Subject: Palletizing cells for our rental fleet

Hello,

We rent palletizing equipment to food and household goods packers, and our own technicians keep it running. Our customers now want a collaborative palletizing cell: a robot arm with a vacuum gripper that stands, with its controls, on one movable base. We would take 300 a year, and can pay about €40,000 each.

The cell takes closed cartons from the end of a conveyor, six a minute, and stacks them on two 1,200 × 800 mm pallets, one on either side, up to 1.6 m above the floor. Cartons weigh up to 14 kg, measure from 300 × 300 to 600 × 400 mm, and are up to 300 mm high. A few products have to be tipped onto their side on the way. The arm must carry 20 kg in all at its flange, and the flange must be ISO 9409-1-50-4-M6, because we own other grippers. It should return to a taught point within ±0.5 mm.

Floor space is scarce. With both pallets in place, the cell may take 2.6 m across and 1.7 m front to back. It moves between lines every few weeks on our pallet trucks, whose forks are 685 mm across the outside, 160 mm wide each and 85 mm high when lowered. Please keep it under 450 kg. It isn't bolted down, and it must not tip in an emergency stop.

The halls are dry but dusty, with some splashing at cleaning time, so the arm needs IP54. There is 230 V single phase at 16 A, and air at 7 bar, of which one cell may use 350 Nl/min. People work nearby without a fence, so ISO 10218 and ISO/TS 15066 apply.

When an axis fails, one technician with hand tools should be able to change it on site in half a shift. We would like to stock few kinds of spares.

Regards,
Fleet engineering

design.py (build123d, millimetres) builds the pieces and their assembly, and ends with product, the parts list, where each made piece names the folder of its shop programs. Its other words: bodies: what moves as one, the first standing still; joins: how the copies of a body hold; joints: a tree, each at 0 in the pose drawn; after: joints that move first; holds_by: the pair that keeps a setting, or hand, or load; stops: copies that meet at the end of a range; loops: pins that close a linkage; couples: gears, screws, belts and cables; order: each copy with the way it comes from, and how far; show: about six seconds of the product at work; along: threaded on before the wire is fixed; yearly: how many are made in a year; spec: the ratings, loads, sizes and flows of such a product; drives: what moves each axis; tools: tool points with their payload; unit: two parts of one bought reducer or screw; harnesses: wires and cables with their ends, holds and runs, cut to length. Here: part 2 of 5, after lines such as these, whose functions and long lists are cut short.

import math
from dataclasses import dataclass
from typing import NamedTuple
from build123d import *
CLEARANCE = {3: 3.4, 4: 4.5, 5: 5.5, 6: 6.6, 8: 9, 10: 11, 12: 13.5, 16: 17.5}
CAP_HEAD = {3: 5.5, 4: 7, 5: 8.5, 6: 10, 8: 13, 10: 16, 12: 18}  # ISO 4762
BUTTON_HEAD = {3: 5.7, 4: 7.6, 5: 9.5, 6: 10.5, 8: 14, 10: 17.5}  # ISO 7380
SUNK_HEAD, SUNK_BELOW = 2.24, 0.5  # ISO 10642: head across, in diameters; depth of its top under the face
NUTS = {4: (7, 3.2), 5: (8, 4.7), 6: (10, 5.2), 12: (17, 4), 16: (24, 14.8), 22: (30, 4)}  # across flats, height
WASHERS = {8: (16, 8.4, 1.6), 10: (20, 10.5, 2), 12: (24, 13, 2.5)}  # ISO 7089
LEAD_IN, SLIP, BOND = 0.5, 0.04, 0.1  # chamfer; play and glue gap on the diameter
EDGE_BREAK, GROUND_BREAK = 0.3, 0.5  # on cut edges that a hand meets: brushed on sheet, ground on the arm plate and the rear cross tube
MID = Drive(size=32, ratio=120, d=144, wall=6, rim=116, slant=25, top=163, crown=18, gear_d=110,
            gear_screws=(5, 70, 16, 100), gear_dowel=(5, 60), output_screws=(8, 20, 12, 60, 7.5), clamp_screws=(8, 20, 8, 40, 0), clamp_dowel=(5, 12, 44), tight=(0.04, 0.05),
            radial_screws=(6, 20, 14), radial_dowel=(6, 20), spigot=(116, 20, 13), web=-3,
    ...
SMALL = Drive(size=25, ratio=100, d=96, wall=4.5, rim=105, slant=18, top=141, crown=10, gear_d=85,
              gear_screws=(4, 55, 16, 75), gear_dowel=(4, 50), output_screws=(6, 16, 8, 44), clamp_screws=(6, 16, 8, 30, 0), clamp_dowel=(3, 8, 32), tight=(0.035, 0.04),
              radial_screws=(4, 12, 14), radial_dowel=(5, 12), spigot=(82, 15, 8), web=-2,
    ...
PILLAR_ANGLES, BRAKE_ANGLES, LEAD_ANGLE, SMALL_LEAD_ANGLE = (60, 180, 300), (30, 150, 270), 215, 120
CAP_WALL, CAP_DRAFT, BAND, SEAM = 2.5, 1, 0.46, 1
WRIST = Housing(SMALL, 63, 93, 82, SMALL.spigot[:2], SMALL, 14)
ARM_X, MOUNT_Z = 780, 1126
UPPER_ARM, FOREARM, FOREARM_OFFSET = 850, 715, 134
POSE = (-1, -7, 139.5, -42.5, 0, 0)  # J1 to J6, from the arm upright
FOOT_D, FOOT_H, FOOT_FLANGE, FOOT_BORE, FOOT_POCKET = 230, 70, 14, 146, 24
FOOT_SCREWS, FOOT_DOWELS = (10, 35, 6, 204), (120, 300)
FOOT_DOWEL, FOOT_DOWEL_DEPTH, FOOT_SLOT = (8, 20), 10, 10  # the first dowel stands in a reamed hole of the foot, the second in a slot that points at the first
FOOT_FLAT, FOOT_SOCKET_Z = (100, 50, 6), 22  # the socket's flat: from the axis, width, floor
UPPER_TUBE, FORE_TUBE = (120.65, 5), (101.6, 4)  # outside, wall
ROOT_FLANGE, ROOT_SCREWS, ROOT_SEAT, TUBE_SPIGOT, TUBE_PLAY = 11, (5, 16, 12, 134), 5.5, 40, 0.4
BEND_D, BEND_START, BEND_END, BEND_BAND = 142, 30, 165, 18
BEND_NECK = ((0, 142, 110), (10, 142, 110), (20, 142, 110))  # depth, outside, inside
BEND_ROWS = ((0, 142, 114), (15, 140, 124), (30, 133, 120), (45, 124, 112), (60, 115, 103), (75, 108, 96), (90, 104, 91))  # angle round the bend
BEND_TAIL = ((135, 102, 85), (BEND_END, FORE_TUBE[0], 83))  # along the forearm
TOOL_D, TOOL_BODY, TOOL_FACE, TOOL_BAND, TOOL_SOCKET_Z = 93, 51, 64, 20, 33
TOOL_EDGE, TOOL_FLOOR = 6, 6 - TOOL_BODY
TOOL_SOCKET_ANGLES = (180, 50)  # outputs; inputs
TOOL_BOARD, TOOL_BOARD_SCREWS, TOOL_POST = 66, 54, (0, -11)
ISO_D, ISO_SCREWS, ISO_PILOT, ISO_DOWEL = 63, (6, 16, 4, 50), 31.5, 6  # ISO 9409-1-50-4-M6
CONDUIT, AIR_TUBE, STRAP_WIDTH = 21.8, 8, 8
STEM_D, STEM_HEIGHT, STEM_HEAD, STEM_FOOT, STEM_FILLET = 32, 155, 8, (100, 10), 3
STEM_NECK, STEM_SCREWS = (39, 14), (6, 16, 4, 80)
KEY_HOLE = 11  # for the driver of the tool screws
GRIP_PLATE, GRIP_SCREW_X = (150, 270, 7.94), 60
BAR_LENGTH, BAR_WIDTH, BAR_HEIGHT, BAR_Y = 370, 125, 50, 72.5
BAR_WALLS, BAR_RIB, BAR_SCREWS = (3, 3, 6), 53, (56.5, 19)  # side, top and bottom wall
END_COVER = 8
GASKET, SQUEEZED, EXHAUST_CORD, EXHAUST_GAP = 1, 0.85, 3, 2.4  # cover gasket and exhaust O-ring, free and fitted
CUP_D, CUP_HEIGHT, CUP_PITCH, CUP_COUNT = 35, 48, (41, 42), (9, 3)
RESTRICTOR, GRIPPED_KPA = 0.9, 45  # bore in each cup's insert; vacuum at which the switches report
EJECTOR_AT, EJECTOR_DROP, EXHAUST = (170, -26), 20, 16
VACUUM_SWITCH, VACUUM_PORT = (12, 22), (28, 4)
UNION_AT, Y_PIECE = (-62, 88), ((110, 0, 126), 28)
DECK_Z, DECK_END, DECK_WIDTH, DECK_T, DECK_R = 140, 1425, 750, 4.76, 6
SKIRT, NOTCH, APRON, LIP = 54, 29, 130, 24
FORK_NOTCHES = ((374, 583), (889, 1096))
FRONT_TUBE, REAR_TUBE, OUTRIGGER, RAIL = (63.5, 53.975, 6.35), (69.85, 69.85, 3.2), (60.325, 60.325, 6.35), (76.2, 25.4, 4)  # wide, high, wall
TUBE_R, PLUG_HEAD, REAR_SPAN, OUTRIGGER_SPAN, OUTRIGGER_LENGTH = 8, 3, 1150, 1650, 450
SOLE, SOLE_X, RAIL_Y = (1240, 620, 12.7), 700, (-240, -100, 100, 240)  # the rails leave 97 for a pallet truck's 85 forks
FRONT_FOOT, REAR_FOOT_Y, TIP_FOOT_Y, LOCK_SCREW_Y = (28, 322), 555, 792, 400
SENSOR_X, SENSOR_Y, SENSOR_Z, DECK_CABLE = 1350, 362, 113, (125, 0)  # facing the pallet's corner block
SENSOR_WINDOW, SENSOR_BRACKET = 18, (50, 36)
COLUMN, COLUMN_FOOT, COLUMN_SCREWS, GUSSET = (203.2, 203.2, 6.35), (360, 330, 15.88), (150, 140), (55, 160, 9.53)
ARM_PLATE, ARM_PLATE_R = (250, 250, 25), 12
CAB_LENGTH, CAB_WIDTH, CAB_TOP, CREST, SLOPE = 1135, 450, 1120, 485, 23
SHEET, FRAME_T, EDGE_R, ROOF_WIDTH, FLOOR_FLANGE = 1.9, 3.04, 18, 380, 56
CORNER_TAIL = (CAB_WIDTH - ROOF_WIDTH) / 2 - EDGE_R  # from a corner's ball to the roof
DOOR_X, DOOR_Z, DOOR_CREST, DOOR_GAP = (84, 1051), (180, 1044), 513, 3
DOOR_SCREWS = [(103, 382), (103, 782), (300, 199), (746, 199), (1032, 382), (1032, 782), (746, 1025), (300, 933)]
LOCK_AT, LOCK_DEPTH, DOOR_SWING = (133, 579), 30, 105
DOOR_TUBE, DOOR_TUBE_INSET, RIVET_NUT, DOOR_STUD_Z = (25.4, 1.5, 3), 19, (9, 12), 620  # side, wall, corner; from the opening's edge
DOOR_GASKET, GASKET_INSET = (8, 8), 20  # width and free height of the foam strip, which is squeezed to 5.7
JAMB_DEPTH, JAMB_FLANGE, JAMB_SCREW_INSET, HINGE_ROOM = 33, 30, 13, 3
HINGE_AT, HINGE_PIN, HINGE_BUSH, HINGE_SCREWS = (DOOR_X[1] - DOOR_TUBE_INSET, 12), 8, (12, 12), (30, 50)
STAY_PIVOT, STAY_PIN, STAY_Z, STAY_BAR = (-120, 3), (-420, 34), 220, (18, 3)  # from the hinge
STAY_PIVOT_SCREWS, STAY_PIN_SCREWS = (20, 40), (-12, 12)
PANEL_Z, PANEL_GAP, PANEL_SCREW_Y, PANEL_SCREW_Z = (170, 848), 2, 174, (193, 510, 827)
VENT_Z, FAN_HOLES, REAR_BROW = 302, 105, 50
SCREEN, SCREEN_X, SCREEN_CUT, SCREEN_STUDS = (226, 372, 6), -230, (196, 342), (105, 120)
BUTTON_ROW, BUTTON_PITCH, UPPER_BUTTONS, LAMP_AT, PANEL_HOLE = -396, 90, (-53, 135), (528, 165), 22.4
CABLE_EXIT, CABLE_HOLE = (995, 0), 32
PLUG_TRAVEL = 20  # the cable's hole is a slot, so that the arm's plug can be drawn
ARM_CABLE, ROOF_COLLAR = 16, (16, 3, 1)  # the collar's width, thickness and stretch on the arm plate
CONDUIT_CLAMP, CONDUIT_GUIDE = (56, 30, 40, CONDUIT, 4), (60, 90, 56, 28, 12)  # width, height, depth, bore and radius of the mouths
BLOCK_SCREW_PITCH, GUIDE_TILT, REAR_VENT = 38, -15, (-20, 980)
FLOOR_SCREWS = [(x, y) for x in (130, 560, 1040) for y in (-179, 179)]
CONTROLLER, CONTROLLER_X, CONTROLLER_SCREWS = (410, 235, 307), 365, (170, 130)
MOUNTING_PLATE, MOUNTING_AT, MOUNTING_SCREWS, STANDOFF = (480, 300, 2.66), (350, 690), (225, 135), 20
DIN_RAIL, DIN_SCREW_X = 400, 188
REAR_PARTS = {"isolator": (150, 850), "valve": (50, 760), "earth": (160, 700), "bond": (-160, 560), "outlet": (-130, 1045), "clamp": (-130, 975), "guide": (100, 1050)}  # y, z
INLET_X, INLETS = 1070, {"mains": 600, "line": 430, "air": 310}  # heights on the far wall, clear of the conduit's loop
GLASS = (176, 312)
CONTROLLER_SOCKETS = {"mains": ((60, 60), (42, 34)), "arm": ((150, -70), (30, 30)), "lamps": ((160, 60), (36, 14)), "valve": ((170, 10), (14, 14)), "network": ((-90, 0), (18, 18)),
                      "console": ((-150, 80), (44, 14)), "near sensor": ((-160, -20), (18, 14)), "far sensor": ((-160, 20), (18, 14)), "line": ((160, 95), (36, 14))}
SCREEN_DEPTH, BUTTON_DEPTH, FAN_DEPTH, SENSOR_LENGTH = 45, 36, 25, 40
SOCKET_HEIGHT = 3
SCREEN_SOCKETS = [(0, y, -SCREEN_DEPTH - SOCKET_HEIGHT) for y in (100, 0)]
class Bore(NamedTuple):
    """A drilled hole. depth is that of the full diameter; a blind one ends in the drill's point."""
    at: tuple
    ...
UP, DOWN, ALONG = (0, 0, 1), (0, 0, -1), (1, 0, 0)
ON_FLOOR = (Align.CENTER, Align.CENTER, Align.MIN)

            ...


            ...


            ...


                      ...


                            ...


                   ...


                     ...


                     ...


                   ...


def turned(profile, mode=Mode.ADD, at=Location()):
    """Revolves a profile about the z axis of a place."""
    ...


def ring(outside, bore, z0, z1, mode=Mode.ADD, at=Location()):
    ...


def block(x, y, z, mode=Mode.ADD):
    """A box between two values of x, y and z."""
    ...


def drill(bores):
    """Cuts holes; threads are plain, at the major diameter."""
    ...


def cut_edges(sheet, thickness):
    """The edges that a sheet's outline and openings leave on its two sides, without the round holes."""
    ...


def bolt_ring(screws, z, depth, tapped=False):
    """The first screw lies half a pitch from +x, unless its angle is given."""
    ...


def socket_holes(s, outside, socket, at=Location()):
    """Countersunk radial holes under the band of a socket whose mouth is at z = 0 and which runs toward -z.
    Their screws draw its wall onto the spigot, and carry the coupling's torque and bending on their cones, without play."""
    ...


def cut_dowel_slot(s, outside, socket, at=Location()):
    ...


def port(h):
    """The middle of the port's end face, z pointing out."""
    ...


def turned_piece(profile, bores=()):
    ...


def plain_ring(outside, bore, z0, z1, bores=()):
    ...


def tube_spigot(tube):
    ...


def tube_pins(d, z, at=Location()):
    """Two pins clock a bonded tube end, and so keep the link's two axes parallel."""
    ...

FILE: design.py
BEND_MOUTH = Plane((BEND_END, 0, -FOREARM_OFFSET), x_dir=DOWN, z_dir=(1, 0, 0)).location


def bend_body(inside=False, past=20):
    """The forearm's elbow, which leaves the J3 seam along -z and tapers round into +x; or its hollow, which runs past both ends."""
    radius, neck = FOREARM_OFFSET - BEND_START, list(BEND_NECK)
    tail = [*BEND_TAIL, *((BEND_END + x, *BEND_TAIL[-1][1:]) for x in (25, 50, 75))]
    if inside:
        neck = [(-z, *neck[0][1:]) for z in range(past, 0, -10)] + neck
    rows = [((0, 0, -z), 0, d) for z, *d in neck]
    rows += [((radius * (1 - cos(a)), 0, -BEND_START - radius * sin(a)), a, d) for a, *d in BEND_ROWS]
    rows += [((x, 0, -FOREARM_OFFSET), 90, d) for x, *d in tail]
    body = Solid.make_loft([Wire.make_circle(d[inside] / 2, Plane(at, x_dir=(cos(a), 0, sin(a)), z_dir=(sin(a), 0, -cos(a)))) for at, a, d in rows])
    return body.split(Plane.YZ.offset(BEND_END + (TUBE_SPIGOT + past) * inside), Keep.BOTTOM)


def forearm_bend_holes():
    return socket_holes(MID, BEND_D, MID.spigot[:2]) + tube_pins(tube_spigot(FORE_TUBE), TUBE_SPIGOT / 2, BEND_MOUTH)


def make_forearm_bend():
    (socket, depth, _), spigot = MID.spigot, tube_spigot(FORE_TUBE)
    with BuildPart() as bend:
        add(bend_body())
        ring(spigot, 0, -2, TUBE_SPIGOT, at=BEND_MOUTH)
        add(bend_body(inside=True), mode=Mode.SUBTRACT)
        turned([(0, -depth), (socket, -depth), (socket, -LEAD_IN), (socket + 4 * LEAD_IN, LEAD_IN), (0, LEAD_IN)], Mode.SUBTRACT)
        ring(BEND_D + 4, BEND_D - 2 * BAND, -BEND_BAND, 1, Mode.SUBTRACT)
        cut_dowel_slot(MID, BEND_D, (socket, depth))
        drill(forearm_bend_holes())
    return bend.part


def tool_flange_profile():
    (socket, depth), seat = WRIST.socket, TOOL_D - 2 * BAND
    return [(0, 6 - TOOL_FACE), (ISO_PILOT, 6 - TOOL_FACE), (ISO_PILOT, -TOOL_FACE, LEAD_IN), (ISO_D, -TOOL_FACE, LEAD_IN), (ISO_D, -TOOL_BODY), (TOOL_D, -TOOL_BODY, TOOL_EDGE),
            (TOOL_D, -TOOL_BAND), (seat, -TOOL_BAND), (seat, 0), (socket, 0, LEAD_IN), (socket, -depth), (socket - 4, -depth), (socket - 4, TOOL_FLOOR), (0, TOOL_FLOOR)]


def tool_flange_holes():
    return [*(h._replace(blind=True) for h in bolt_ring(ISO_SCREWS, -TOOL_FACE, 10, tapped=True)),
            Bore((ISO_SCREWS[3] / 2, 0, -TOOL_FACE), UP, ISO_DOWEL, 8, blind=True, reamed=True),
            *(Bore(polar(TOOL_D / 2, a, -TOOL_SOCKET_Z), polar(-1, a), 10, 10, tapped=True) for a in TOOL_SOCKET_ANGLES),
            *(Bore(polar(TOOL_BOARD_SCREWS / 2, a, TOOL_FLOOR), DOWN, 3, 7, tapped=True, blind=True) for a in PILLAR_ANGLES), *socket_holes(SMALL, TOOL_D, WRIST.socket)]


def make_tool_flange():
    with BuildPart() as flange:
        turned(tool_flange_profile())
        cut_dowel_slot(SMALL, TOOL_D, WRIST.socket)
        drill(tool_flange_holes())
    return flange.part


def strap_reach(tube):
    return tube[0] / 2 + 3 + CONDUIT / 2


def make_hose_strap(tube):
    with BuildPart() as strap:
        with BuildSketch():
            Circle(tube[0] / 2 + 1.2)
            with Locations((strap_reach(tube), 0)):
                Circle(CONDUIT / 2 + 2.5)
                Circle(CONDUIT / 2, mode=Mode.SUBTRACT)
            Circle(tube[0] / 2, mode=Mode.SUBTRACT)
        extrude(amount=STRAP_WIDTH / 2, both=True)
    return strap.part


def make_foot_socket():
    return turned_piece([(0, -14), (20, -14), (20, 0), (27, 0), (27, 5), (22, 5), (22, 28), (0, 28)])


def make_arm_plug():
    return turned_piece([(22, 14), (27, 14, 1), (27, 40, 1), (24, 40), (24, 46), (26, 46), (26, 76, 1), (22, 76), (22, 92), (0, 92), (0, 28), (22, 28)])


BOOT_DROP, BOOT_REACH = 25, CABLE_EXIT[0] - ARM_X - FOOT_FLAT[0]


def make_plug_boot():
    """The plug's angled back shell; z lies along the plug, x points down."""
    with BuildPart() as boot:
        with BuildLine(Plane.XZ):
            FilletPolyline((0, 82), (0, BOOT_REACH), (BOOT_DROP, BOOT_REACH), radius=16)
        with BuildSketch(Plane.XY.offset(82)):
            Circle(13)
        sweep()
        ring(22, 0, 80, 92, Mode.SUBTRACT)
    return boot.part


def make_tool_socket():
    return turned_piece([(0, -9), (10, -9), (10, 0), (13, 0), (13, 3), (10.5, 3), (10.5, 10, 1), (0, 10)])


# ================================================================ gripper
def stem_profile():
    """Foot, shank and head are one piece, so that no weld takes the bending."""
    top, head, (neck, taper) = STEM_HEIGHT, STEM_HEIGHT - STEM_HEAD, STEM_NECK
    return [(0, 0), (STEM_FOOT[0], 0, LEAD_IN), (*STEM_FOOT, 1), (STEM_D, STEM_FOOT[1]), (STEM_D, head - taper), (neck, head), (ISO_D, head, 1), (ISO_D, top, LEAD_IN),
            (ISO_PILOT - SLIP, top), (ISO_PILOT - SLIP, top + 4, LEAD_IN), (0, top + 4)]


def stem_holes():
    return [*(h._replace(along=DOWN) for h in bolt_ring(ISO_SCREWS, STEM_HEIGHT, STEM_HEAD + 1)), Bore((ISO_SCREWS[3] / 2, 0, STEM_HEIGHT), DOWN, ISO_DOWEL + 0.1, STEM_HEAD + 1)]


def key_holes(z, depth):
    return [h._replace(d=KEY_HOLE) for h in bolt_ring(ISO_SCREWS, z, depth + 1)]


def stem_foot_holes():
    return bolt_ring(STEM_SCREWS, 0, STEM_FOOT[1] + 1) + key_holes(0, STEM_FOOT[1])


def make_stem():
    with BuildPart() as stem:
        turned(stem_profile())
        fillet(stem.faces().filter_by(Plane.XY).sort_by(Axis.Z)[1].inner_wires()[0].edges(), STEM_FILLET)
        drill(stem_holes() + stem_foot_holes())
    return stem.part


GRIP_SCREWS = [(x, y + side * BAR_Y) for side in (-1, 1) for x, y in corners(GRIP_SCREW_X, BAR_RIB)]


def gripper_plate_holes():
    return [*bolt_ring(STEM_SCREWS, -GRIP_PLATE[2], GRIP_PLATE[2] + 1, tapped=True), Bore((*UNION_AT, -GRIP_PLATE[2]), UP, 6, GRIP_PLATE[2] + 1, tapped=True)]


def make_gripper_plate():
    with BuildPart() as plate:
        with BuildSketch():
            RectangleRounded(*GRIP_PLATE[:2], 6)
            with Locations(GRIP_SCREWS):
                Circle(3.3, mode=Mode.SUBTRACT)
        extrude(amount=-GRIP_PLATE[2])
        drill(gripper_plate_holes() + key_holes(-GRIP_PLATE[2], GRIP_PLATE[2]))
    return plate.part


CUPS = [((i - (CUP_COUNT[0] - 1) / 2) * CUP_PITCH[0], (j - (CUP_COUNT[1] - 1) / 2) * CUP_PITCH[1]) for i in range(CUP_COUNT[0]) for j in range(CUP_COUNT[1])]


def bar_section():
    """The extrusion: one vacuum chamber, with corner bosses and two ribs in which the screws' holes end blind."""
    side, top, bottom = BAR_WALLS
    with BuildSketch() as chamber:
        with Locations((0, (bottom - top) / 2)):
            Rectangle(BAR_WIDTH - 2 * side, BAR_HEIGHT - top - bottom)
        with Locations(corners(*BAR_SCREWS)):
            Rectangle(10, 10, mode=Mode.SUBTRACT)
        with Locations([(y * (BAR_RIB + 5), BAR_HEIGHT / 2) for y in (-1, 1)]):
            Rectangle(21, 35, mode=Mode.SUBTRACT)
        fillet(chamber.vertices(), 1.5)
    with BuildSketch() as section:
        RectangleRounded(BAR_WIDTH, BAR_HEIGHT, 3)
        with Locations(corners(BAR_WIDTH / 2 + 1.2, 7)):
            Circle(2, mode=Mode.SUBTRACT)
        add(chamber.sketch, mode=Mode.SUBTRACT)
    return section.sketch


def gripper_bar_holes():
    top = BAR_HEIGHT / 2
    return [*(Bore((x, y, -top), UP, 8, BAR_WALLS[2] + 1, tapped=True) for x, y in CUPS),
            *(Bore((x, y, top), DOWN, 6, 10, True, True) for x, y in corners(GRIP_SCREW_X, BAR_RIB)),
            *(Bore((end * BAR_LENGTH / 2, y, z), (-end, 0, 0), 4, 13, True, True) for end in (-1, 1) for y, z in corners(*BAR_SCREWS)),
            Bore((*EJECTOR_AT, top), DOWN, 10.5, BAR_WALLS[1] + 1)]


def make_gripper_bar():
    with BuildPart() as bar:
        extrude(Plane.YZ * bar_section(), BAR_LENGTH / 2, both=True)
        drill(gripper_bar_holes())
    return bar.part


def make_end_cover(exhaust):
    with BuildPart() as cover:
        with BuildSketch():
            RectangleRounded(BAR_WIDTH, BAR_HEIGHT, 3)
            if exhaust:
                with Locations((EJECTOR_AT[1], BAR_HEIGHT / 2 - EJECTOR_DROP)):
                    Circle(EXHAUST / 2 + 0.4, mode=Mode.SUBTRACT)
        extrude(amount=END_COVER)
        drill(end_cover_holes(exhaust))
    return cover.part


def end_cover_holes(exhaust):
    screws = [Bore((x, y, 0), UP, CLEARANCE[4], END_COVER + 1) for x, y in corners(*BAR_SCREWS)]
    return screws + [Bore((*VACUUM_PORT, 0), UP, 5, END_COVER + 1, tapped=True)] * exhaust


def make_vacuum_switch():
    d, length = VACUUM_SWITCH
    return turned_piece([(2, -6), (5, -6), (5, 0), (d, 0), (d, length, 1), (0, length), (0, 2), (2, 2)])


def make_cover_gasket():
    with BuildPart() as gasket:
        with BuildSketch():
            RectangleRounded(BAR_WIDTH, BAR_HEIGHT, 3)
            RectangleRounded(BAR_WIDTH - 26, BAR_HEIGHT - 14, 4, mode=Mode.SUBTRACT)
            with Locations(corners(*BAR_SCREWS)):
                Circle(CLEARANCE[4] / 2, mode=Mode.SUBTRACT)
        extrude(amount=GASKET)
    return gasket.part


def make_cup():
    """Bellows cup on an M8 insert, which is set in thread sealant and whose fine bore is the flow restrictor."""
    d, h = CUP_D, CUP_HEIGHT
    folds = [(18, -8), (19, -19), (d - 2, -24), (d - 2, -26), (21, -30), (d - 2, -35), (d - 2, -37), (22, -41), (d, 1 - h), (d, -h)]
    return turned_piece([(8, -8), *folds, (d - 3, -h), (14, -41), (14, -14), (8, -14)])


def make_cup_insert():
    with BuildPart() as insert:
        with BuildSketch():
            RegularPolygon(7, 6, major_radius=False)
        extrude(amount=-8)
        ring(8, 0, -14, 6)
        turned([(0, -14), (5, -14), (5, 4), (RESTRICTOR, 4), (RESTRICTOR, 6), (0, 6)], Mode.SUBTRACT)
    return insert.part


EXHAUST_SEAT = BAR_LENGTH / 2 - EJECTOR_AT[0] + SQUEEZED


def make_exhaust_seal():
    with BuildPart() as seal:
        Torus((EXHAUST + EXHAUST_CORD) / 2, EXHAUST_CORD / 2)
    return seal.part


def make_ejector():
    """Cartridge ejector: air enters on top, turns at the far end and blows past the suction ports to the exhaust."""
    top, axis = -BAR_WALLS[1], facing((0, 0, -EJECTOR_DROP), (1, 0, 0))
    end, shoulder = EXHAUST_SEAT + END_COVER + 5, EXHAUST_SEAT - EXHAUST_GAP
    with BuildPart() as ejector:
        block((-110, shoulder), (-12, 12), (top - 29, top))
        ring(EXHAUST, 0, shoulder, end, at=axis)
        turned([(0, -105), (4, -105), (2, -95), (2, -90), (8, -90), (8, -80), (5, -76), (10, 0), (10, end), (0, end)], Mode.SUBTRACT, axis)
        ring(10, 0, top - 9, top, Mode.SUBTRACT)
        ring(4, 0, -104, 0, Mode.SUBTRACT, facing((0, 0, top - 8), (1, 0, 0)))
        ring(3, 0, -EJECTOR_DROP, top - 8, Mode.SUBTRACT, Pos(X=-102))
        ring(6, 0, -13, 13, Mode.SUBTRACT, facing((-85, 0, -EJECTOR_DROP), (0, 1, 0)))
    return ejector.part


FITTING_HEIGHT = 20


def make_air_fitting():
    return turned_piece([(5, -10), (10, -10), (10, 0), (15, 0), (15, 14, 1), (11, 14), (11, 17), (14, 17), (14, FITTING_HEIGHT), (5, FITTING_HEIGHT)])


UNION_Z, UNION_REACH = 10, 20


def make_union():
    with BuildPart() as union:
        turned([(0, -7), (6, -7), (6, 0), (15, 0), (15, UNION_REACH, 1), (0, UNION_REACH)])
        ring(14, 0, 0, UNION_REACH, at=facing((0, 0, UNION_Z), (1, 0, 0)))
        ring(5, 0, 0, UNION_REACH, Mode.SUBTRACT, facing((0, 0, UNION_Z), (1, 0, 0)))
        ring(6, 0, UNION_Z - 4, UNION_REACH, Mode.SUBTRACT)
    return union.part


Y_LENGTH, Y_SPREAD = 20, 6.5


def make_y_piece():
    """It hangs on its three tubes."""
    with BuildPart() as piece:
        ring(14, 0, -Y_LENGTH, -2)
        with BuildSketch(Plane.XY.offset(-2)):
            SlotCenterToCenter(2 * Y_SPREAD, 15, rotation=90)
        extrude(amount=Y_LENGTH + 2)
        ring(5, 0, -Y_LENGTH, 3, Mode.SUBTRACT)
        block((-3, 3), (-10, 10), (1, 6), Mode.SUBTRACT)
        for side in (-1, 1):
            ring(5, 0, 3, Y_LENGTH, Mode.SUBTRACT, Pos(Y=side * Y_SPREAD))
    return piece.part


# ================================================================ base
def make_box_tube(size, length, bores=()):
    """A hollow section along z, centred on its length."""
    wide, high, wall = size
    with BuildPart() as tube:
        with BuildSketch():
            RectangleRounded(wide, high, TUBE_R)
            RectangleRounded(wide - 2 * wall, high - 2 * wall, TUBE_R - wall, mode=Mode.SUBTRACT)
        extrude(amount=length / 2, both=True)
        if bores:
            drill(bores)
    return tube.part


FRONT_SPAN, RAIL_LENGTH = DECK_WIDTH - 2 * PLUG_HEAD, DECK_END - FRONT_TUBE[0]
OUTRIGGER_Y = (OUTRIGGER_SPAN - OUTRIGGER_LENGTH) / 2 - PLUG_HEAD
COLUMN_LENGTH = MOUNT_Z - ARM_PLATE[2] - COLUMN_FOOT[2] - DECK_Z


def front_tube_holes():
    return tuple(Bore((FRONT_FOOT[0] - FRONT_TUBE[0] / 2, -FRONT_TUBE[1] / 2, side * FRONT_FOOT[1]), (0, 1, 0), 16, FRONT_TUBE[1] + 1, tapped=True) for side in (-1, 1))


def rear_tube_holes():
    half, depth = REAR_TUBE[0] / 2, REAR_TUBE[2] + 1
    low = REAR_TUBE[2] + OUTRIGGER[0] / 2 - half  # the outrigger is drawn into the lower front corner
    return (*(Bore((low, -half, side * REAR_FOOT_Y), (0, 1, 0), CLEARANCE[16], depth) for side in (-1, 1)),
            *(Bore((-half, low, side * LOCK_SCREW_Y), (1, 0, 0), CLEARANCE[6], depth) for side in (-1, 1)),
            Bore((-15, half, 0), (0, -1, 0), 6, depth, tapped=True))  # its screw only blanks it


def make_rear_tube():
    with BuildPart() as tube:
        add(make_box_tube(REAR_TUBE, REAR_SPAN, rear_tube_holes()))
        chamfer([e for end in tube.faces().filter_by(Plane.XY) for e in end.outer_wire().edges()], GROUND_BREAK)
    return tube.part


def outrigger_holes():
    half = OUTRIGGER[0] / 2
    return (*(Bore((0, -half, y - OUTRIGGER_Y), (0, 1, 0), 16, OUTRIGGER[2] + 1, tapped=True) for y in (REAR_FOOT_Y, TIP_FOOT_Y)),
            *(Bore((-side * half, 0, LOCK_SCREW_Y - OUTRIGGER_Y), (side, 0, 0), 6, OUTRIGGER[2] + 1, tapped=True) for side in (-1, 1)))  # both walls, to fit either side


def vent_hole(size):
    """A closed weldment breathes through it."""
    return (Bore((0, -size[1] / 2, 0), (0, 1, 0), 8, size[2] + 1),)


def make_tube_plug(size):
    wide, high, wall = size
    with BuildPart() as plug:
        with BuildSketch():
            RectangleRounded(wide, high, TUBE_R)
        extrude(amount=PLUG_HEAD)
        with BuildSketch():
            RectangleRounded(wide - 2 * wall, high - 2 * wall, TUBE_R - wall)
            Rectangle(wide - 2 * wall - 5, high - 2 * wall - 5, mode=Mode.SUBTRACT)
        extrude(amount=-14)
    return plug.part


def bent_strip(line, thickness, radius):
    """The section of a bent sheet: line is its outside, which turns clockwise round corners of that outer radius."""
    points = [Vector(p) for p in line]
    normals = [(b - a).normalized().cross(Vector(UP)) for a, b in zip(points, points[1:])]
    mitres = [normals[0], *((a + b) / (1 + a.dot(b)) for a, b in zip(normals, normals[1:])), normals[-1]]
    inner = [p + m * thickness for p, m in zip(points, mitres)]
    with BuildSketch() as strip:
        Polygon(*inner, *reversed(points), align=None)
        for bends, r in ((points[1:-1], radius), (inner[1:-1], radius - thickness))[::-1]:
            fillet([v for v in strip.vertices() if any((Vector(v) - p).length < 1e-4 for p in bends)], r)
    return strip.sketch


COLUMN_BOLTS = [(ARM_X + x, y) for x, y in corners(*COLUMN_SCREWS)]
CONTROLLER_BOLTS = [(CONTROLLER_X + x, y) for x, y in corners(*CONTROLLER_SCREWS)]
DECK_BOLTS = [(at, 12) for at in COLUMN_BOLTS] + [(at, 8) for at in FLOOR_SCREWS + CONTROLLER_BOLTS]


def sensor_windows():
    return [Bore((SENSOR_X, side * DECK_WIDTH / 2, SENSOR_Z - DECK_Z), (0, -side, 0), SENSOR_WINDOW, DECK_T + 1) for side in (-1, 1)]


def make_deck(finished=True):
    half, (front, rear) = DECK_WIDTH / 2, FORK_NOTCHES
    stretches = [(FRONT_TUBE[0], front[0], SKIRT), (*front, NOTCH), (front[1], rear[0], APRON), (*rear, NOTCH), (rear[1], DECK_END, SKIRT)]
    with BuildPart() as deck:
        for x0, x1, drop in stretches:
            side = [(half, 0), (half, -drop)] + [(half - LIP, -drop)] * (drop != NOTCH)
            section = bent_strip([(-y, z) for y, z in reversed(side)] + side, DECK_T, DECK_R + DECK_T)
            extrude(Plane.YZ.offset(x0) * section, x1 - x0, dir=(1, 0, 0))
        drill([Bore((*at, 0), DOWN, CLEARANCE[thread], DECK_T + 1) for at, thread in DECK_BOLTS] + [Bore((*DECK_CABLE, 0), DOWN, CABLE_HOLE, DECK_T + 1)])
        if finished:
            chamfer(cut_edges(deck, DECK_T), EDGE_BREAK)
            drill(sensor_windows())
    return deck.part


def make_sensor_bracket():
    """It hangs under the deck and holds the sensor's lens behind the skirt, which is the pallet's stop."""
    wide, high = SENSOR_BRACKET
    with BuildPart() as bracket:
        with BuildSketch() as outline:
            with Locations((0, DECK_Z - DECK_T - SENSOR_Z - high / 2)):
                Rectangle(wide, high)
            fillet(outline.vertices().group_by(Axis.Y)[0], 6)
            Circle(6.25, mode=Mode.SUBTRACT)
        extrude(amount=-DECK_T)
    return bracket.part


def sole_plate_holes():
    return [Bore((*at, 0), DOWN, thread, SOLE[2] + 1, tapped=True) for at, thread in DECK_BOLTS]


def make_sole_plate():
    with BuildPart() as plate:
        with BuildSketch():
            with Locations((SOLE_X, 0)):
                RectangleRounded(*SOLE[:2], 10)
            with Locations(DECK_CABLE):
                Circle(20, mode=Mode.SUBTRACT)
        extrude(amount=-SOLE[2])
        chamfer(plate.edges().group_by(Axis.Z)[0], EDGE_BREAK)
        drill(sole_plate_holes())
    return plate.part


def make_levelling_foot(d, rim, crown, pad, top):
    """The disc with its swivel boss and M16 stud."""
    return turned_piece([(0, pad), (d, pad), (d, rim, 1.5), (34, crown), (24, crown), (24, crown + 12, 2), (16, crown + 12), (16, top, 1.5), (0, top)])


def make_foot_pad(d, height, edge):
    return turned_piece([(0, 0), (d, 0, 1.5), (d, height, edge), (0, height)])


FEET = {"Front": ((120, 22, 32, 10, 152), (118, 10, 0.5)), "Rear": ((80, 16, 32, 8, 110), (78, 8, 0.5)), "Tip": ((50, 31, 35, 28, 110), (84, 28, 14))}


def make_column_foot():
    with BuildPart() as plate:
        with BuildSketch():
            RectangleRounded(*COLUMN_FOOT[:2], 15)
            with Locations(corners(*COLUMN_SCREWS)):
                Circle(7, mode=Mode.SUBTRACT)
        extrude(amount=COLUMN_FOOT[2])
    return plate.part


def make_gusset():
    wide, high, thick = GUSSET
    with BuildPart() as gusset:
        with BuildSketch():
            Polygon((12, 0), (wide, 0), (wide, 15), (15, high), (0, high), (0, 12), align=None)
        extrude(amount=thick / 2, both=True)
    return gusset.part


def arm_plate_holes():
    return [*(Bore(h.at, DOWN, FOOT_SCREWS[0], ARM_PLATE[2] + 1, tapped=True) for h in bolt_ring(FOOT_SCREWS, 0, 0)),
            *(Bore(polar(FOOT_SCREWS[3] / 2, a), DOWN, FOOT_DOWEL[0], 12, blind=True, reamed=True) for a in FOOT_DOWELS)]


def make_arm_plate():
    with BuildPart() as plate:
        with BuildSketch():
            RectangleRounded(*ARM_PLATE[:2], ARM_PLATE_R)
        extrude(amount=-ARM_PLATE[2])
        chamfer(plate.edges().group_by(Axis.Z)[-1], GROUND_BREAK)
        drill(arm_plate_holes())
    return plate.part


# ================================================================ cabinet
BROW_Z = CAB_TOP - CREST * tan(SLOPE)
CONSOLE = Pos(CREST, 0, CAB_TOP) * Rot(Y=-SLOPE)
STOP_AT = (BUTTON_ROW, 1.5 * BUTTON_PITCH)
BUTTONS = [(BUTTON_ROW, k * BUTTON_PITCH) for k in (0.5, -0.5, -1.5)] + [(UPPER_BUTTONS[0], side * UPPER_BUTTONS[1]) for side in (-1, 1)]
LAMPS = [(LAMP_AT[0], side * LAMP_AT[1]) for side in (-1, 1)]
CABLE_SLOT = (CABLE_EXIT[0] + PLUG_TRAVEL / 2, CABLE_EXIT[1])
PANEL_SCREWS = [(side * PANEL_SCREW_Y, z) for side in (-1, 1) for z in PANEL_SCREW_Z]
FAN_SCREWS = [(y, VENT_Z + z) for y, z in corners(FAN_HOLES / 2, FAN_HOLES / 2)]
VALVE_SCREWS = [(REAR_PARTS["valve"][0] + y, REAR_PARTS["valve"][1]) for y in (-12, 12)]
BLOCK_HOLES = [Bore((side * BLOCK_SCREW_PITCH / 2, 0, 0), UP, 5, 10) for side in (-1, 1)]
CONDUIT_BLOCKS = [Pos(REAR_PARTS["clamp"]), Pos(REAR_PARTS["guide"]) * Rot(Z=GUIDE_TILT)]
CONDUIT_SCREWS = [at * Pos(h.at) for at in CONDUIT_BLOCKS for h in BLOCK_HOLES]


def gable(x, z, crest, inset=0):
    """The five corners of a side view, clockwise from the lower front."""
    x0, x1, z0, z1 = x[0] + inset, x[1] - inset, z[0] + inset, z[1] - inset
    crest += inset * tan(SLOPE / 2)
    return [(x0, z0), (x0, z1 - (crest - x0) * tan(SLOPE)), (crest, z1), (x1, z1), (x1, z0)]


def door_outline(inset, mode=Mode.ADD):
    Polygon(*reversed(gable(DOOR_X, DOOR_Z, DOOR_CREST, inset)), align=None, mode=mode)


WALL_FLAT = gable((0, CAB_LENGTH), (DECK_Z - EDGE_R, CAB_TOP), CREST, EDGE_R)

def make_side_wall(door, finished=True):
    """Drawn as seen from the door side, with its outer face at z = 0; the far wall is its mirror image."""
    reach, relief, corner = (CAB_WIDTH - ROOF_WIDTH) / 2, EDGE_R + 12, 2 * SHEET + 0.1
    with BuildPart() as wall:
        with BuildSketch():
            Polygon(*reversed(WALL_FLAT), align=None)
            with Locations((CAB_LENGTH / 2, DECK_Z)):
                Rectangle(CAB_LENGTH - 2 * relief, 2 * corner + 4, mode=Mode.SUBTRACT)
            if door:
                door_outline(0, Mode.SUBTRACT)
            else:
                with Locations([(INLET_X, z) for z in INLETS.values()]):
                    Circle(PANEL_HOLE / 2, mode=Mode.SUBTRACT)
        extrude(amount=-SHEET)
        for a, b in zip(map(Vector, WALL_FLAT), map(Vector, WALL_FLAT[1:])):
            along = (b - a).normalized()
            section = bent_strip([(-1, 0), (EDGE_R, 0), (EDGE_R, -reach)], SHEET, EDGE_R)
            extrude(Plane(a, x_dir=Vector(UP).cross(along), z_dir=along) * section, (b - a).length, dir=along)
        section = bent_strip([(-corner - 3, 0), (0, 0), (0, -FLOOR_FLANGE)], SHEET, corner)
        extrude(Plane((relief + 3, DECK_Z, 0), x_dir=(0, -1, 0), z_dir=(-1, 0, 0)) * section, CAB_LENGTH - 2 * relief - 6, dir=(1, 0, 0))
        drill([Bore((x, DECK_Z, y - CAB_WIDTH / 2), (0, 1, 0), 10, SHEET + 1) for x, y in FLOOR_SCREWS if y > 0])
        if finished:  # beside the front panel, round the door and along the floor flange; the welded edges stay square
            front = lambda e: e.center().Z < 0.01 - reach and e.center().X < SHEET + 0.01
            opening = lambda e: e.center().Z > -SHEET - 0.01 and e.center().Y > DOOR_Z[0] - 0.01
            chamfer(cut_edges(wall, SHEET).filter_by(lambda e: front(e) or opening(e) or e.center().Z < 0.01 - FLOOR_FLANGE), EDGE_BREAK)
        if not door:
            mirror(about=Plane.XY, mode=Mode.REPLACE)
    return wall.part


def make_ball_corner(angle):
    """Fills the corner between two rounded edges of a wall and the roof; it is welded in and ground flush."""
    with BuildPart() as corner:
        with BuildSketch(Plane(x_dir=polar(1, -angle / 2), z_dir=polar(1, -90 - angle / 2), origin=(0, 0, 0))):
            Circle(EDGE_R)
            Circle(EDGE_R - SHEET, mode=Mode.SUBTRACT)
            Rectangle(EDGE_R + 1, EDGE_R + 1, align=Align.MIN, mode=Mode.INTERSECT)
            with Locations((EDGE_R, 0)):
                Rectangle(SHEET, CORNER_TAIL, align=Align.MAX)
        revolve(axis=Axis.Z, revolution_arc=angle)
    return corner.part


def make_roof(finished=True):
    line = [(0, PANEL_Z[1]), (0, BROW_Z), (CREST, CAB_TOP), (CAB_LENGTH, CAB_TOP), (CAB_LENGTH, CAB_TOP - REAR_BROW)]
    with BuildPart() as roof:
        extrude(Plane.XZ * bent_strip(line, SHEET, EDGE_R), ROOF_WIDTH / 2, both=True)
        with BuildSketch(Plane(CONSOLE)):
            with Locations(STOP_AT, *BUTTONS):
                Circle(PANEL_HOLE / 2)
            with Locations((SCREEN_X, 0)):
                RectangleRounded(*SCREEN_CUT, 2)
                with Locations(corners(*SCREEN_STUDS)):
                    Circle(CLEARANCE[5] / 2)
        extrude(amount=-SHEET - 1, mode=Mode.SUBTRACT)
        with BuildSketch(Plane.XY.offset(CAB_TOP)):
            with Locations(LAMPS):
                Circle(PANEL_HOLE / 2)
            with Locations(CABLE_SLOT):
                SlotCenterToCenter(PLUG_TRAVEL, CABLE_HOLE)
            with Locations((ARM_X, 0)):
                RectangleRounded(ARM_PLATE[0] + 4, ARM_PLATE[1] + 4, ARM_PLATE_R + 2)
        extrude(amount=-SHEET - 1, mode=Mode.SUBTRACT)
        if finished:  # round the arm plate and above the front panel; the welded edges stay square
            faces = roof.faces().filter_by(Plane.XY).sort_by(Axis.Z)
            chamfer(faces[-1].inner_wires().sort_by(SortBy.LENGTH)[-1].edges() + faces[0].edges().filter_by(Axis.Y), EDGE_BREAK)
    return roof.part


def make_roof_collar():
    """Bonded under the roof, it hugs the arm plate: the gap is shut, and the pedestal's shaking stays out of the sheet."""
    wide, thick, stretch = ROOF_COLLAR
    with BuildPart() as collar:
        with BuildSketch():
            for out, mode in ((wide - stretch, Mode.ADD), (-stretch, Mode.SUBTRACT)):
                RectangleRounded(ARM_PLATE[0] + 2 * out, ARM_PLATE[1] + 2 * out, ARM_PLATE_R + out, mode=mode)
        extrude(amount=thick)
    return collar.part


def make_rear_wall():
    with BuildPart() as wall:
        with BuildSketch():
            with Locations((0, DECK_Z)):
                Rectangle(ROOF_WIDTH, CAB_TOP - REAR_BROW - DECK_Z, align=(Align.CENTER, Align.MIN))
            with Locations([REAR_PARTS[name] for name in ("isolator", "outlet")]):
                Circle(PANEL_HOLE / 2, mode=Mode.SUBTRACT)
            with Locations(VALVE_SCREWS + CONDUIT_SCREWS):
                Circle(CLEARANCE[5] / 2, mode=Mode.SUBTRACT)
            with Locations(REAR_PARTS["earth"], REAR_PARTS["bond"]):
                Circle(3, mode=Mode.SUBTRACT)
            with Locations(REAR_VENT), GridLocations(70, 12, 2, 8):
                SlotOverall(60, 5, mode=Mode.SUBTRACT)
        extrude(amount=SHEET)
        slots = [w for side in wall.faces().filter_by(Plane.XY) for w in side.inner_wires() if len(w.edges()) > 1]
        chamfer([e for slot in slots for e in slot.edges()], EDGE_BREAK)
    return wall.part


def make_sill():
    with BuildPart() as sill:
        block((-ROOF_WIDTH / 2, ROOF_WIDTH / 2), (DECK_Z, PANEL_Z[0]), (0, SHEET))
        chamfer(sill.edges().filter_by(Axis.X), EDGE_BREAK)
    return sill.part


def make_panel_frame():
    with BuildPart() as frame:
        with BuildSketch():
            with Locations((0, sum(PANEL_Z) / 2)):
                RectangleRounded(ROOF_WIDTH + 24, PANEL_Z[1] - PANEL_Z[0] + 30, 4)
                RectangleRounded(ROOF_WIDTH - 60, PANEL_Z[1] - PANEL_Z[0] - 30, 6, mode=Mode.SUBTRACT)
            with Locations(PANEL_SCREWS):
                Circle(CLEARANCE[5] / 2, mode=Mode.SUBTRACT)
        extrude(amount=FRAME_T)
    return frame.part


def make_front_panel():
    with BuildPart() as panel:
        with BuildSketch():
            with Locations((0, sum(PANEL_Z) / 2)):
                RectangleRounded(ROOF_WIDTH - 2 * PANEL_GAP, PANEL_Z[1] - PANEL_Z[0] - 2 * PANEL_GAP, 2)
            with Locations(PANEL_SCREWS):
                Circle(CLEARANCE[5] / 2, mode=Mode.SUBTRACT)
            with Locations(FAN_SCREWS):
                Circle(2, mode=Mode.SUBTRACT)
        extrude(amount=SHEET)
        chamfer(cut_edges(panel, SHEET), EDGE_BREAK)
        with BuildSketch():
            with Locations((0, VENT_Z)), Locations([polar(11.5 * k, a) for k in range(6) for a in spaced(max(6 * k, 1))]):
                Circle(3.5)
        extrude(amount=SHEET, mode=Mode.SUBTRACT)
        chamfer(panel.edges(Select.LAST).filter_by(GeomType.CIRCLE), EDGE_BREAK)
    return panel.part


def make_door():
    with BuildPart() as door:
        with BuildSketch() as outline:
            door_outline(DOOR_GAP)
            fillet(outline.vertices(), 2)
            with Locations(DOOR_SCREWS):
                Circle(CLEARANCE[6] / 2, mode=Mode.SUBTRACT)
            with Locations(LOCK_AT):
                Circle(PANEL_HOLE / 2, mode=Mode.SUBTRACT)
        extrude(amount=-SHEET)
        chamfer(cut_edges(door, SHEET), EDGE_BREAK)
    return door.part


# The door's frame is welded from five mitred tubes
DOOR_TUBES = ("Lock stile", "Sloping rail", "Top rail", "Hinge stile", "Bottom rail")
GABLE_TURNS = (90, 90 - SLOPE, SLOPE, 90, 90)
JAMB_BACK = JAMB_DEPTH + FRAME_T
RAIL_TOP = DOOR_Z[0] + DOOR_TUBE_INSET + DOOR_TUBE[0] / 2


def sides_of(outline):
    return list(zip(map(Vector, outline), map(Vector, outline[1:] + outline[:1])))


def door_tube(k):
    """Place on the wall (z along the tube, x toward the door's middle), length on the centre line, and the two mitres."""
    a, b = sides_of(gable(DOOR_X, DOOR_Z, DOOR_CREST, DOOR_TUBE_INSET))[k]
    place = Pos(Z=-SHEET - DOOR_TUBE[0] / 2) * Plane((a + b) / 2, x_dir=(b - a).cross(Vector(UP)), z_dir=b - a).location
    return place, (b - a).length, (GABLE_TURNS[k] / 2, -GABLE_TURNS[(k + 1) % len(GABLE_TURNS)] / 2)


def door_tube_holes(k):
    """For the rivet nuts of skin and stay, the hinges' bushes and the earth stud."""
    (place, length, _), half, depth, x = door_tube(k), DOOR_TUBE[0] / 2, DOOR_TUBE[1] + 1, HINGE_AT[0]
    middle, edge = -SHEET - half, DOOR_TUBE_INSET - half
    holes = [*(Bore((*at, -SHEET), DOWN, RIVET_NUT[0], depth) for at in DOOR_SCREWS),
             *(Bore((x + STAY_PIVOT[0] + dx, RAIL_TOP, -HINGE_AT[1] - STAY_PIVOT[1]), (0, -1, 0), RIVET_NUT[0], depth) for dx in STAY_PIVOT_SCREWS),
             *(Bore((x, z + side * edge, -HINGE_AT[1]), (0, side, 0), HINGE_BUSH[0], depth) for z, side in zip(DOOR_Z, (1, -1))),
             Bore((x - half, DOOR_STUD_Z, middle), ALONG, 6, depth)]
    local = [h._replace(at=point(place.inverse(), h.at), along=way(place.inverse(), h.along)) for h in holes]
    return [h for h in local if abs(h.at[0]) < half + 1 and abs(h.at[2]) < length / 2 + 1]


def make_door_tube(k):
    (side, wall, radius), (_, length, mitres) = DOOR_TUBE, door_tube(k)
    with BuildPart() as tube:
        with BuildSketch():
            RectangleRounded(side, side, radius)
            RectangleRounded(side - 2 * wall, side - 2 * wall, radius - wall, mode=Mode.SUBTRACT)
        extrude(amount=length / 2 + side, both=True)
        for z, mitre, keep in zip((-length / 2, length / 2), mitres, (Keep.TOP, Keep.BOTTOM)):
            split(bisect_by=Plane((0, 0, z), z_dir=(-sin(mitre), 0, cos(mitre))), keep=keep)
        drill(door_tube_holes(k))
    return tube.part


def make_door_gasket():
    with BuildPart() as gasket:
        with BuildSketch():
            door_outline(GASKET_INSET)
            door_outline(GASKET_INSET + DOOR_GASKET[0], Mode.SUBTRACT)
        extrude(amount=-DOOR_GASKET[1])
    return gasket.part


HINGE_SCREW_HOLES = [(HINGE_AT[0] - x, z + side * JAMB_SCREW_INSET) for z, side in zip(DOOR_Z, (1, -1)) for x in HINGE_SCREWS]
STAY_SCREW_HOLES = [(HINGE_AT[0] + STAY_PIN[0] + x, DOOR_Z[0] + JAMB_SCREW_INSET) for x in STAY_PIN_SCREWS]


def make_door_jamb():
    """A closed ring, on which the gasket seats, with its back at z = 0. Its five webs are folded up to the wall, and welded to it and to each other."""
    ring_outline = gable((DOOR_X[0], DOOR_X[1] + HINGE_ROOM), DOOR_Z, DOOR_CREST, FRAME_T)
    with BuildPart() as jamb:
        with BuildSketch():
            Polygon(*reversed(ring_outline), align=None)
            door_outline(JAMB_FLANGE, Mode.SUBTRACT)
            with Locations(HINGE_SCREW_HOLES + STAY_SCREW_HOLES):
                Circle(CLEARANCE[5] / 2, mode=Mode.SUBTRACT)
        extrude(amount=-FRAME_T)
        section = bent_strip([(-1, 0), (2 * FRAME_T, 0), (2 * FRAME_T, SHEET - JAMB_BACK)], FRAME_T, 2 * FRAME_T)
        for a, b in sides_of(ring_outline):
            along = (b - a).normalized()
            extrude(Plane(a, x_dir=Vector(UP).cross(along), z_dir=along) * section, (b - a).length, dir=along)
        mirror(about=Plane.XY, mode=Mode.REPLACE)
    return jamb.part


DIN_SCREWS = [(side * DIN_SCREW_X, 0) for side in (-1, 1)]


def make_mounting_plate():
    with BuildPart() as plate:
        with BuildSketch():
            RectangleRounded(*MOUNTING_PLATE[:2], 5)
            with Locations(corners(*MOUNTING_SCREWS)):
                Circle(CLEARANCE[6] / 2, mode=Mode.SUBTRACT)
            with Locations(DIN_SCREWS):
                Circle(CLEARANCE[5] / 2, mode=Mode.SUBTRACT)
        extrude(amount=MOUNTING_PLATE[2])
    return plate.part


# ================================================================ cabinet: bought parts; a panel's outer face is at z = 0
HINGE_PLATE = DOOR_TUBE_INSET - DOOR_TUBE[0] / 2 - WASHERS[HINGE_PIN][2]


def hinge_holes(hand):
    return [Bore((hand * x, JAMB_DEPTH - HINGE_AT[1], JAMB_SCREW_INSET), (0, -1, 0), 5, HINGE_PLATE) for x in HINGE_SCREWS]


def make_hinge(hand):
    """An angle that sits in the jamb's corner. The pin stands along z; the wall lies toward -y, and the tail points to the hand's side."""
    back, tail = JAMB_DEPTH - HINGE_AT[1], (hand * (HINGE_SCREWS[0] - 10), hand * (HINGE_SCREWS[1] + 10))
    with BuildPart() as hinge:
        block(tail, (0, back), (0, HINGE_PLATE))
        block(tail, (back - HINGE_PLATE, back), (0, GASKET_INSET - 1))
        fillet(hinge.edges().filter_by(Axis.X).group_by(Axis.Y)[-1].sort_by(Axis.Z)[0], 4)
        block((0, tail[1]), (-9, 9), (0, HINGE_PLATE))
        turned([(0, 0), (18, 0), (18, HINGE_PLATE), (HINGE_PIN - 0.1, HINGE_PLATE), (HINGE_PIN - 0.1, 19, LEAD_IN), (0, 19)])
        drill(hinge_holes(hand))
    return hinge.part


def make_hinge_bush():
    return plain_ring(HINGE_BUSH[0], HINGE_PIN, 0, HINGE_BUSH[1])


def make_rivet_nut():  # its bulge behind the wall is left off
    return plain_ring(RIVET_NUT[0], 6, -RIVET_NUT[1], 0)


STAY_SHUT = (Vector(STAY_PIN) - Vector(STAY_PIVOT)).length
STAY_REACH = (Vector(STAY_PIN) - Vector(STAY_PIVOT).rotate(Axis.Z, DOOR_SWING)).length


def make_stay_bar():
    """It swings on the door, and its slot ends on the jamb's pin before the door's edge can touch the wall."""
    wide, thick = STAY_BAR
    with BuildPart() as bar:
        with BuildSketch():
            with Locations((STAY_REACH / 2 + 2, 0)):
                SlotCenterToCenter(STAY_REACH + 4, wide)
            Circle(3.1, mode=Mode.SUBTRACT)
            with Locations(((STAY_REACH + STAY_SHUT) / 2 - 3, 0)):
                SlotCenterToCenter(STAY_REACH - STAY_SHUT + 5.8, 6.2, mode=Mode.SUBTRACT)
        extrude(amount=thick)
    return bar.part


def stay_post(drop):
    head = STAY_BAR[1] + 0.3
    turned([(0, -drop), (12, -drop), (12, 0), (6, 0), (6, head), (12, head), (12, head + 2, 1), (0, head + 2)])


def make_stay_pivot():
    """A foot on the door's bottom rail, with a headed pin."""
    drop, thick = STAY_Z - RAIL_TOP, STAY_BAR[1]
    with BuildPart() as pivot:
        block((-10, STAY_PIVOT_SCREWS[1] + 10), (-10, 10), (-drop, thick - drop))
        stay_post(drop)
        drill([Bore((x, 0, -drop), UP, CLEARANCE[6], thick + 1) for x in STAY_PIVOT_SCREWS])
    return pivot.part


STAY_PIN_HOLES = [Bore((x, JAMB_BACK - HINGE_AT[1] - STAY_PIN[1], DOOR_Z[0] + JAMB_SCREW_INSET - STAY_Z), (0, 1, 0), 5, 5) for x in STAY_PIN_SCREWS]


def make_stay_pin():
    """An angle on the jamb's back, with a headed pin; the wall lies toward -y."""
    (_, face, low), thick = STAY_PIN_HOLES[0].at, STAY_PIN_HOLES[0].depth
    with BuildPart() as pin:
        block((-20, 20), (face, face + thick), (low - 8, -2))
        block((-20, 20), (face, 8), (-2 - thick, -2))
        stay_post(2)
        drill(STAY_PIN_HOLES)
    return pin.part


def make_lock_body():
    return turned_piece([(14.1, -LOCK_DEPTH), (22, -LOCK_DEPTH), (22, 0), (30, 0), (30, 5, 2), (14.1, 5)])


def make_lock_cam():
    """Its tongue has a ramp on each side, which draws the door onto its gasket."""
    reach = LOCK_AT[0] - DOOR_X[0] - JAMB_FLANGE + 10
    with BuildPart() as cam:
        block((-reach, 10), (-12, 12), (-JAMB_BACK - 4, -JAMB_BACK))
        chamfer(cam.edges().filter_by(Axis.X).group_by(Axis.Z)[-1], 8, 3, reference=cam.faces().sort_by(Axis.Z)[-1])
        turned([(0, -JAMB_BACK - 2), (18, -JAMB_BACK - 2), (18, -LOCK_DEPTH), (14, -LOCK_DEPTH), (14, 4), (0, 4)])
        block((-4, 4), (-1, 1), (0, 4), Mode.SUBTRACT)
    return cam.part


def make_screen():
    long, wide, high = SCREEN
    with BuildPart() as screen:
        with BuildSketch():
            RectangleRounded(long, wide, 8)
        extrude(amount=high)
        chamfer(screen.edges().group_by(Axis.Z)[-1], 1)
        block((-GLASS[0] / 2 - 1, GLASS[0] / 2 + 1), (-GLASS[1] / 2 - 1, GLASS[1] / 2 + 1), (high - 1.5, high), Mode.SUBTRACT)
        block((1 - SCREEN_CUT[0] / 2, SCREEN_CUT[0] / 2 - 1), (1 - SCREEN_CUT[1] / 2, SCREEN_CUT[1] / 2 - 1), (-SCREEN_DEPTH, 0))
        with Locations(SCREEN_SOCKETS):
            Box(18, 18, SOCKET_HEIGHT, align=ON_FLOOR)
        for at in corners(*SCREEN_STUDS):
            ring(5, 0, -10, 0, at=Pos(at))
        turned([(0, 0), (13, 0), (13, 6, 2), (0, 6)], at=Pos(long / 2 - 13, wide / 2 - 15, high))
    return screen.part


def make_screen_glass():
    with BuildPart() as glass:
        block((-GLASS[0] / 2, GLASS[0] / 2), (-GLASS[1] / 2, GLASS[1] / 2), (SCREEN[2] - 1.5, SCREEN[2]))
    return glass.part


def panel_profile(depth, head):
    """An M22 body that reaches so deep behind the panel, under a head."""
    return [(0, -depth), (20, -depth), (20, -14), (22, -14), (22, 0), *head, (0, head[-1][1])]


def make_button():
    return turned_piece(panel_profile(BUTTON_DEPTH, [(25, 0), (25, 2.5, 1), (17, 2.5), (17, 4, 0.5)]))


def make_stop_body():
    return turned_piece(panel_profile(BUTTON_DEPTH, [(27, 0), (27, 5, 1), (24, 5), (24, 24, 1)]))


def make_stop_mushroom():
    with BuildPart() as mushroom:
        turned([(0, 24), (22, 24), (23, 33), (33, 38), (33, 45), (0, 45)])
        fillet(mushroom.edges().filter_by(GeomType.CIRCLE).sort_by(Axis.Z)[-1], 4)
    return mushroom.part


def make_lamp_base():
    return turned_piece(panel_profile(BUTTON_DEPTH, [(45, 0), (45, 15, 1)]))


def make_lamp_dome():
    with BuildPart() as dome:
        ring(43, 0, 15, 41)
        fillet(dome.edges().filter_by(GeomType.CIRCLE).sort_by(Axis.Z)[-1], 20)
    return dome.part


def make_isolator_knob():
    with BuildPart() as knob:
        turned(panel_profile(16, [(60, 0), (60, 6, 2), (40, 6), (40, 16, 2)]))
        block((-5, 5), (-22, 22), (6, 30))
    return knob.part


def make_isolator():
    with BuildPart() as body:
        block((-24, 24), (-30, 30), (-60, -SHEET))
        ring(22, 0, -17, 0, Mode.SUBTRACT)
    return body.part


def make_gland():
    return turned_piece([(14, -12), (22, -12), (22, 0), (29, 0), (29, 5), (26, 5), (26, 24, 2), (10, 24), (10, 2), (14, 2)])


def make_line_socket():
    return turned_piece(panel_profile(16, [(27, 0), (27, 4, 1), (15, 4), (15, 18, 1)]))


def make_grommet(thickness, bore):
    hole = CABLE_HOLE
    return turned_piece([(bore, -thickness - 2), (hole, -thickness - 2), (hole + 2.5, -thickness), (hole, -thickness), (hole, 0), (hole + 6, 0), (hole + 6, 2, 1), (bore, 2)])


def make_slot_grommet():
    """It closes the slot and grips the cable. The slit along which the cable is pushed to draw the plug lies shut"""
    with BuildPart() as grommet:
        for wide, z0, z1 in ((CABLE_HOLE + 2.5, -SHEET - 2, -SHEET), (CABLE_HOLE, -SHEET, 0), (CABLE_HOLE + 6, 0, 2)):
            with BuildSketch(Plane.XY.offset(z0)):
                SlotCenterToCenter(PLUG_TRAVEL, wide)
            extrude(amount=z1 - z0)
        ring(ARM_CABLE, 0, -SHEET - 2, 2, Mode.SUBTRACT, Pos(X=-PLUG_TRAVEL / 2))
    return grommet.part


CONDUIT_OFF_WALL, OUTLET_REACH = CONDUIT_CLAMP[2] / 2, 24


def make_conduit_block(wide, high, deep, bore, mouth):
    """The clamp, whose ribs lock in the conduit's corrugations, or the guide; the bore lies along y. Its two halves are drawn as one"""
    with BuildPart() as holder:
        with BuildSketch(Plane.XZ):
            with Locations((0, deep / 2)):
                RectangleRounded(wide, deep, 4)
                Circle(bore / 2, mode=Mode.SUBTRACT)
        extrude(amount=high / 2, both=True)
        fillet([face.inner_wires()[0].edge() for face in holder.faces().filter_by(Axis.Y)], mouth)
        drill(BLOCK_HOLES)
    return holder.part


def make_air_outlet():
    """A bulkhead elbow, so that only air passes the wall; y is up."""
    downward = facing((0, 0, CONDUIT_OFF_WALL), (0, -1, 0))
    with BuildPart() as outlet:
        turned(panel_profile(OUTLET_REACH, [(28, 0), (28, 5), (18, 5), (18, CONDUIT_OFF_WALL + 10, 2)]))
        ring(15, 0, 0, OUTLET_REACH, at=downward)
        ring(5, 0, 0, OUTLET_REACH, Mode.SUBTRACT, downward)
        ring(6, 0, -OUTLET_REACH, CONDUIT_OFF_WALL + 4, Mode.SUBTRACT)
    return outlet.part


def make_regulator():
    """Filter regulator with shut-off; its outlet is a bulkhead through the wall, and y is up."""
    upright = facing((0, 0, 28), (0, 1, 0))
    with BuildPart() as regulator:
        turned(panel_profile(26, [(30, 0), (30, 6)]))
        block((-24, 24), (-20, 20), (5, 52))
        turned([(0, -110), (10, -110), (10, -98), (40, -92), (40, -20), (34, -20), (34, 62, 3), (0, 62)], at=upright)
        ring(18, 0, 24, 44, at=facing((0, 0, 28), (1, 0, 0)))
        ring(9, 0, -5, 44, Mode.SUBTRACT, facing((0, 0, 28), (1, 0, 0)))
        ring(6, 0, -26, 28, Mode.SUBTRACT)
    return regulator.part


def make_valve():
    with BuildPart() as valve:
        block((-20, 20), (-35, 35), (-SHEET - 28, -SHEET))
        block((-62, -20), (-14, 14), (-SHEET - 26, -SHEET - 2))
        ring(15, 0, -50, 50, at=facing((0, 0, -18), (0, 1, 0)))
        ring(6, 0, -50, 50, Mode.SUBTRACT, facing((0, 0, -18), (0, 1, 0)))
        drill([Bore((x, 0, -SHEET), DOWN, 5, 11) for x in (-12, 12)])
    return valve.part


def make_fan():
    with BuildPart() as fan:
        with BuildSketch():
            RectangleRounded(120, 120, 6)
            Circle(58, mode=Mode.SUBTRACT)
            Circle(22)
            with PolarLocations(39, 7):
                Rectangle(42, 12)
            with GridLocations(FAN_HOLES, FAN_HOLES, 2, 2):
                Circle(CLEARANCE[4] / 2, mode=Mode.SUBTRACT)
        extrude(amount=FAN_DEPTH)
    return fan.part


def make_controller():
    long, wide, high = CONTROLLER
    with BuildPart() as controller:
        with BuildSketch():
            RectangleRounded(long, wide, 8)
        extrude(amount=high)
        with BuildSketch():
            RectangleRounded(long - 30, 2 * CONTROLLER_SCREWS[1] + 24, 6)
            with Locations(corners(*CONTROLLER_SCREWS)):
                Circle(CLEARANCE[8] / 2, mode=Mode.SUBTRACT)
        extrude(amount=SHEET)
        with BuildSketch(Plane.XZ.offset(wide / 2)):
            with Locations((0, high / 2)), GridLocations(170, 16, 2, 8):
                Rectangle(120, 6)
        extrude(amount=-3, mode=Mode.SUBTRACT)
        with BuildSketch(Plane.XY.offset(high)):
            for at, size in CONTROLLER_SOCKETS.values():
                with Locations(at):
                    RectangleRounded(*size, 2)
        extrude(amount=SOCKET_HEIGHT)
    return controller.part


def make_standoff():
    return turned_piece([(6, -STANDOFF), (24, -STANDOFF), (24, 2 - STANDOFF), (12, 2 - STANDOFF), (12, 0), (6, 0)])


def make_din_rail():  # EN 60715, 35 x 7.5
    with BuildPart() as rail:
        with BuildSketch(Plane.YZ):
            Polygon((-13.5, 0), (13.5, 0), (13.5, 6.5), (17.5, 6.5), (17.5, 7.5), (12.5, 7.5), (12.5, 1), (-12.5, 1), (-12.5, 7.5), (-17.5, 7.5), (-17.5, 6.5), (-13.5, 6.5), align=None)
        extrude(amount=DIN_RAIL / 2, both=True)
        drill([Bore((*at, 0), UP, CLEARANCE[5], 2) for at in DIN_SCREWS])
    return rail.part


def make_rail_unit(wide, high, deep):
    with BuildPart() as unit:
        block((-wide / 2, wide / 2), (-high / 2, high / 2), (4, deep))
        block((-wide, wide), (-17.5, 17.5), (6.5, 7.5), Mode.SUBTRACT)
        block((-wide, wide), (-16.8, 16.8), (4, 6.5), Mode.SUBTRACT)
        block((2 - wide / 2, wide / 2 - 2), (-20, 20), (deep, deep + 8))
    return unit.part


def make_sensor():
    return turned_piece([(0, -SENSOR_LENGTH), (12, -SENSOR_LENGTH), (12, 0), (16, 0), (16, 2, 0.5), (0, 2)])


def make_tie_mount():
    with BuildPart() as mount:
        block((-14, 14), (-14, 14), (0, 2))
        block((-6, 6), (-5, 5), (2, 6))
        block((-3, 3), (-5, 5), (2, 4), Mode.SUBTRACT)
    return mount.part


# ================================================================ standard parts
def make_screw(standard, d, length):
    shank = [(0, -length), (d, -length, 0.1 * d)]
    head = {"ISO4762": lambda: [(d, 0), (CAP_HEAD[d], 0), (CAP_HEAD[d], d, 0.1 * d), (0, d)],
            "ISO7380": lambda: [(d, 0), (BUTTON_HEAD[d], 0), (BUTTON_HEAD[d], 0.1 * d), (0.8 * BUTTON_HEAD[d], 0.35 * d), (0.8 * d, 0.55 * d), (0, 0.55 * d)],
            "ISO10642": lambda: [(d, (1 - SUNK_HEAD) * d / 2), (SUNK_HEAD * d, 0), (0, 0)]}[standard]()
    with BuildPart() as screw:
        turned(shank + head)
        with BuildSketch(Plane.XY.offset(head[-1][1])):
            RegularPolygon((0.4 if standard == "ISO4762" else 0.31) * d, 6, major_radius=False)
        extrude(amount=-0.4 * d, mode=Mode.SUBTRACT)
    return screw.part


def make_set_screw(d, length):
    return turned_piece([(0, -length), (d, -length, 0.1 * d), (d, 0), (d / 2, 0), (d / 2, -0.4 * d), (0, -0.4 * d)])


def make_nut(d):
    flats, height = NUTS[d]
    with BuildPart() as nut:
        with BuildSketch():
            RegularPolygon(flats / 2, 6, major_radius=False)
            Circle(d / 2, mode=Mode.SUBTRACT)
        extrude(amount=height)
    return nut.part


def make_washer(d):
    outside, bore, thickness = WASHERS[d]
    return plain_ring(outside, bore, 0, thickness)


def make_pin(d, length):
    return turned_piece([(0, 0), (d, 0, 0.1 * d), (d, length, 0.1 * d), (0, length)])


# ================================================================ places
def joined(h):
    """A housing's place, seen from the drive whose output spigot sits in its port."""
    return Pos(Z=-SEAM) * port(h).inverse()


FLIP = Rot(X=180)
FOOT = Pos(ARM_X, 0, MOUNT_Z)
OUT1 = FOOT * Pos(Z=FOOT_H + SEAM)
J1 = OUT1 * Rot(Z=90 + POSE[0])
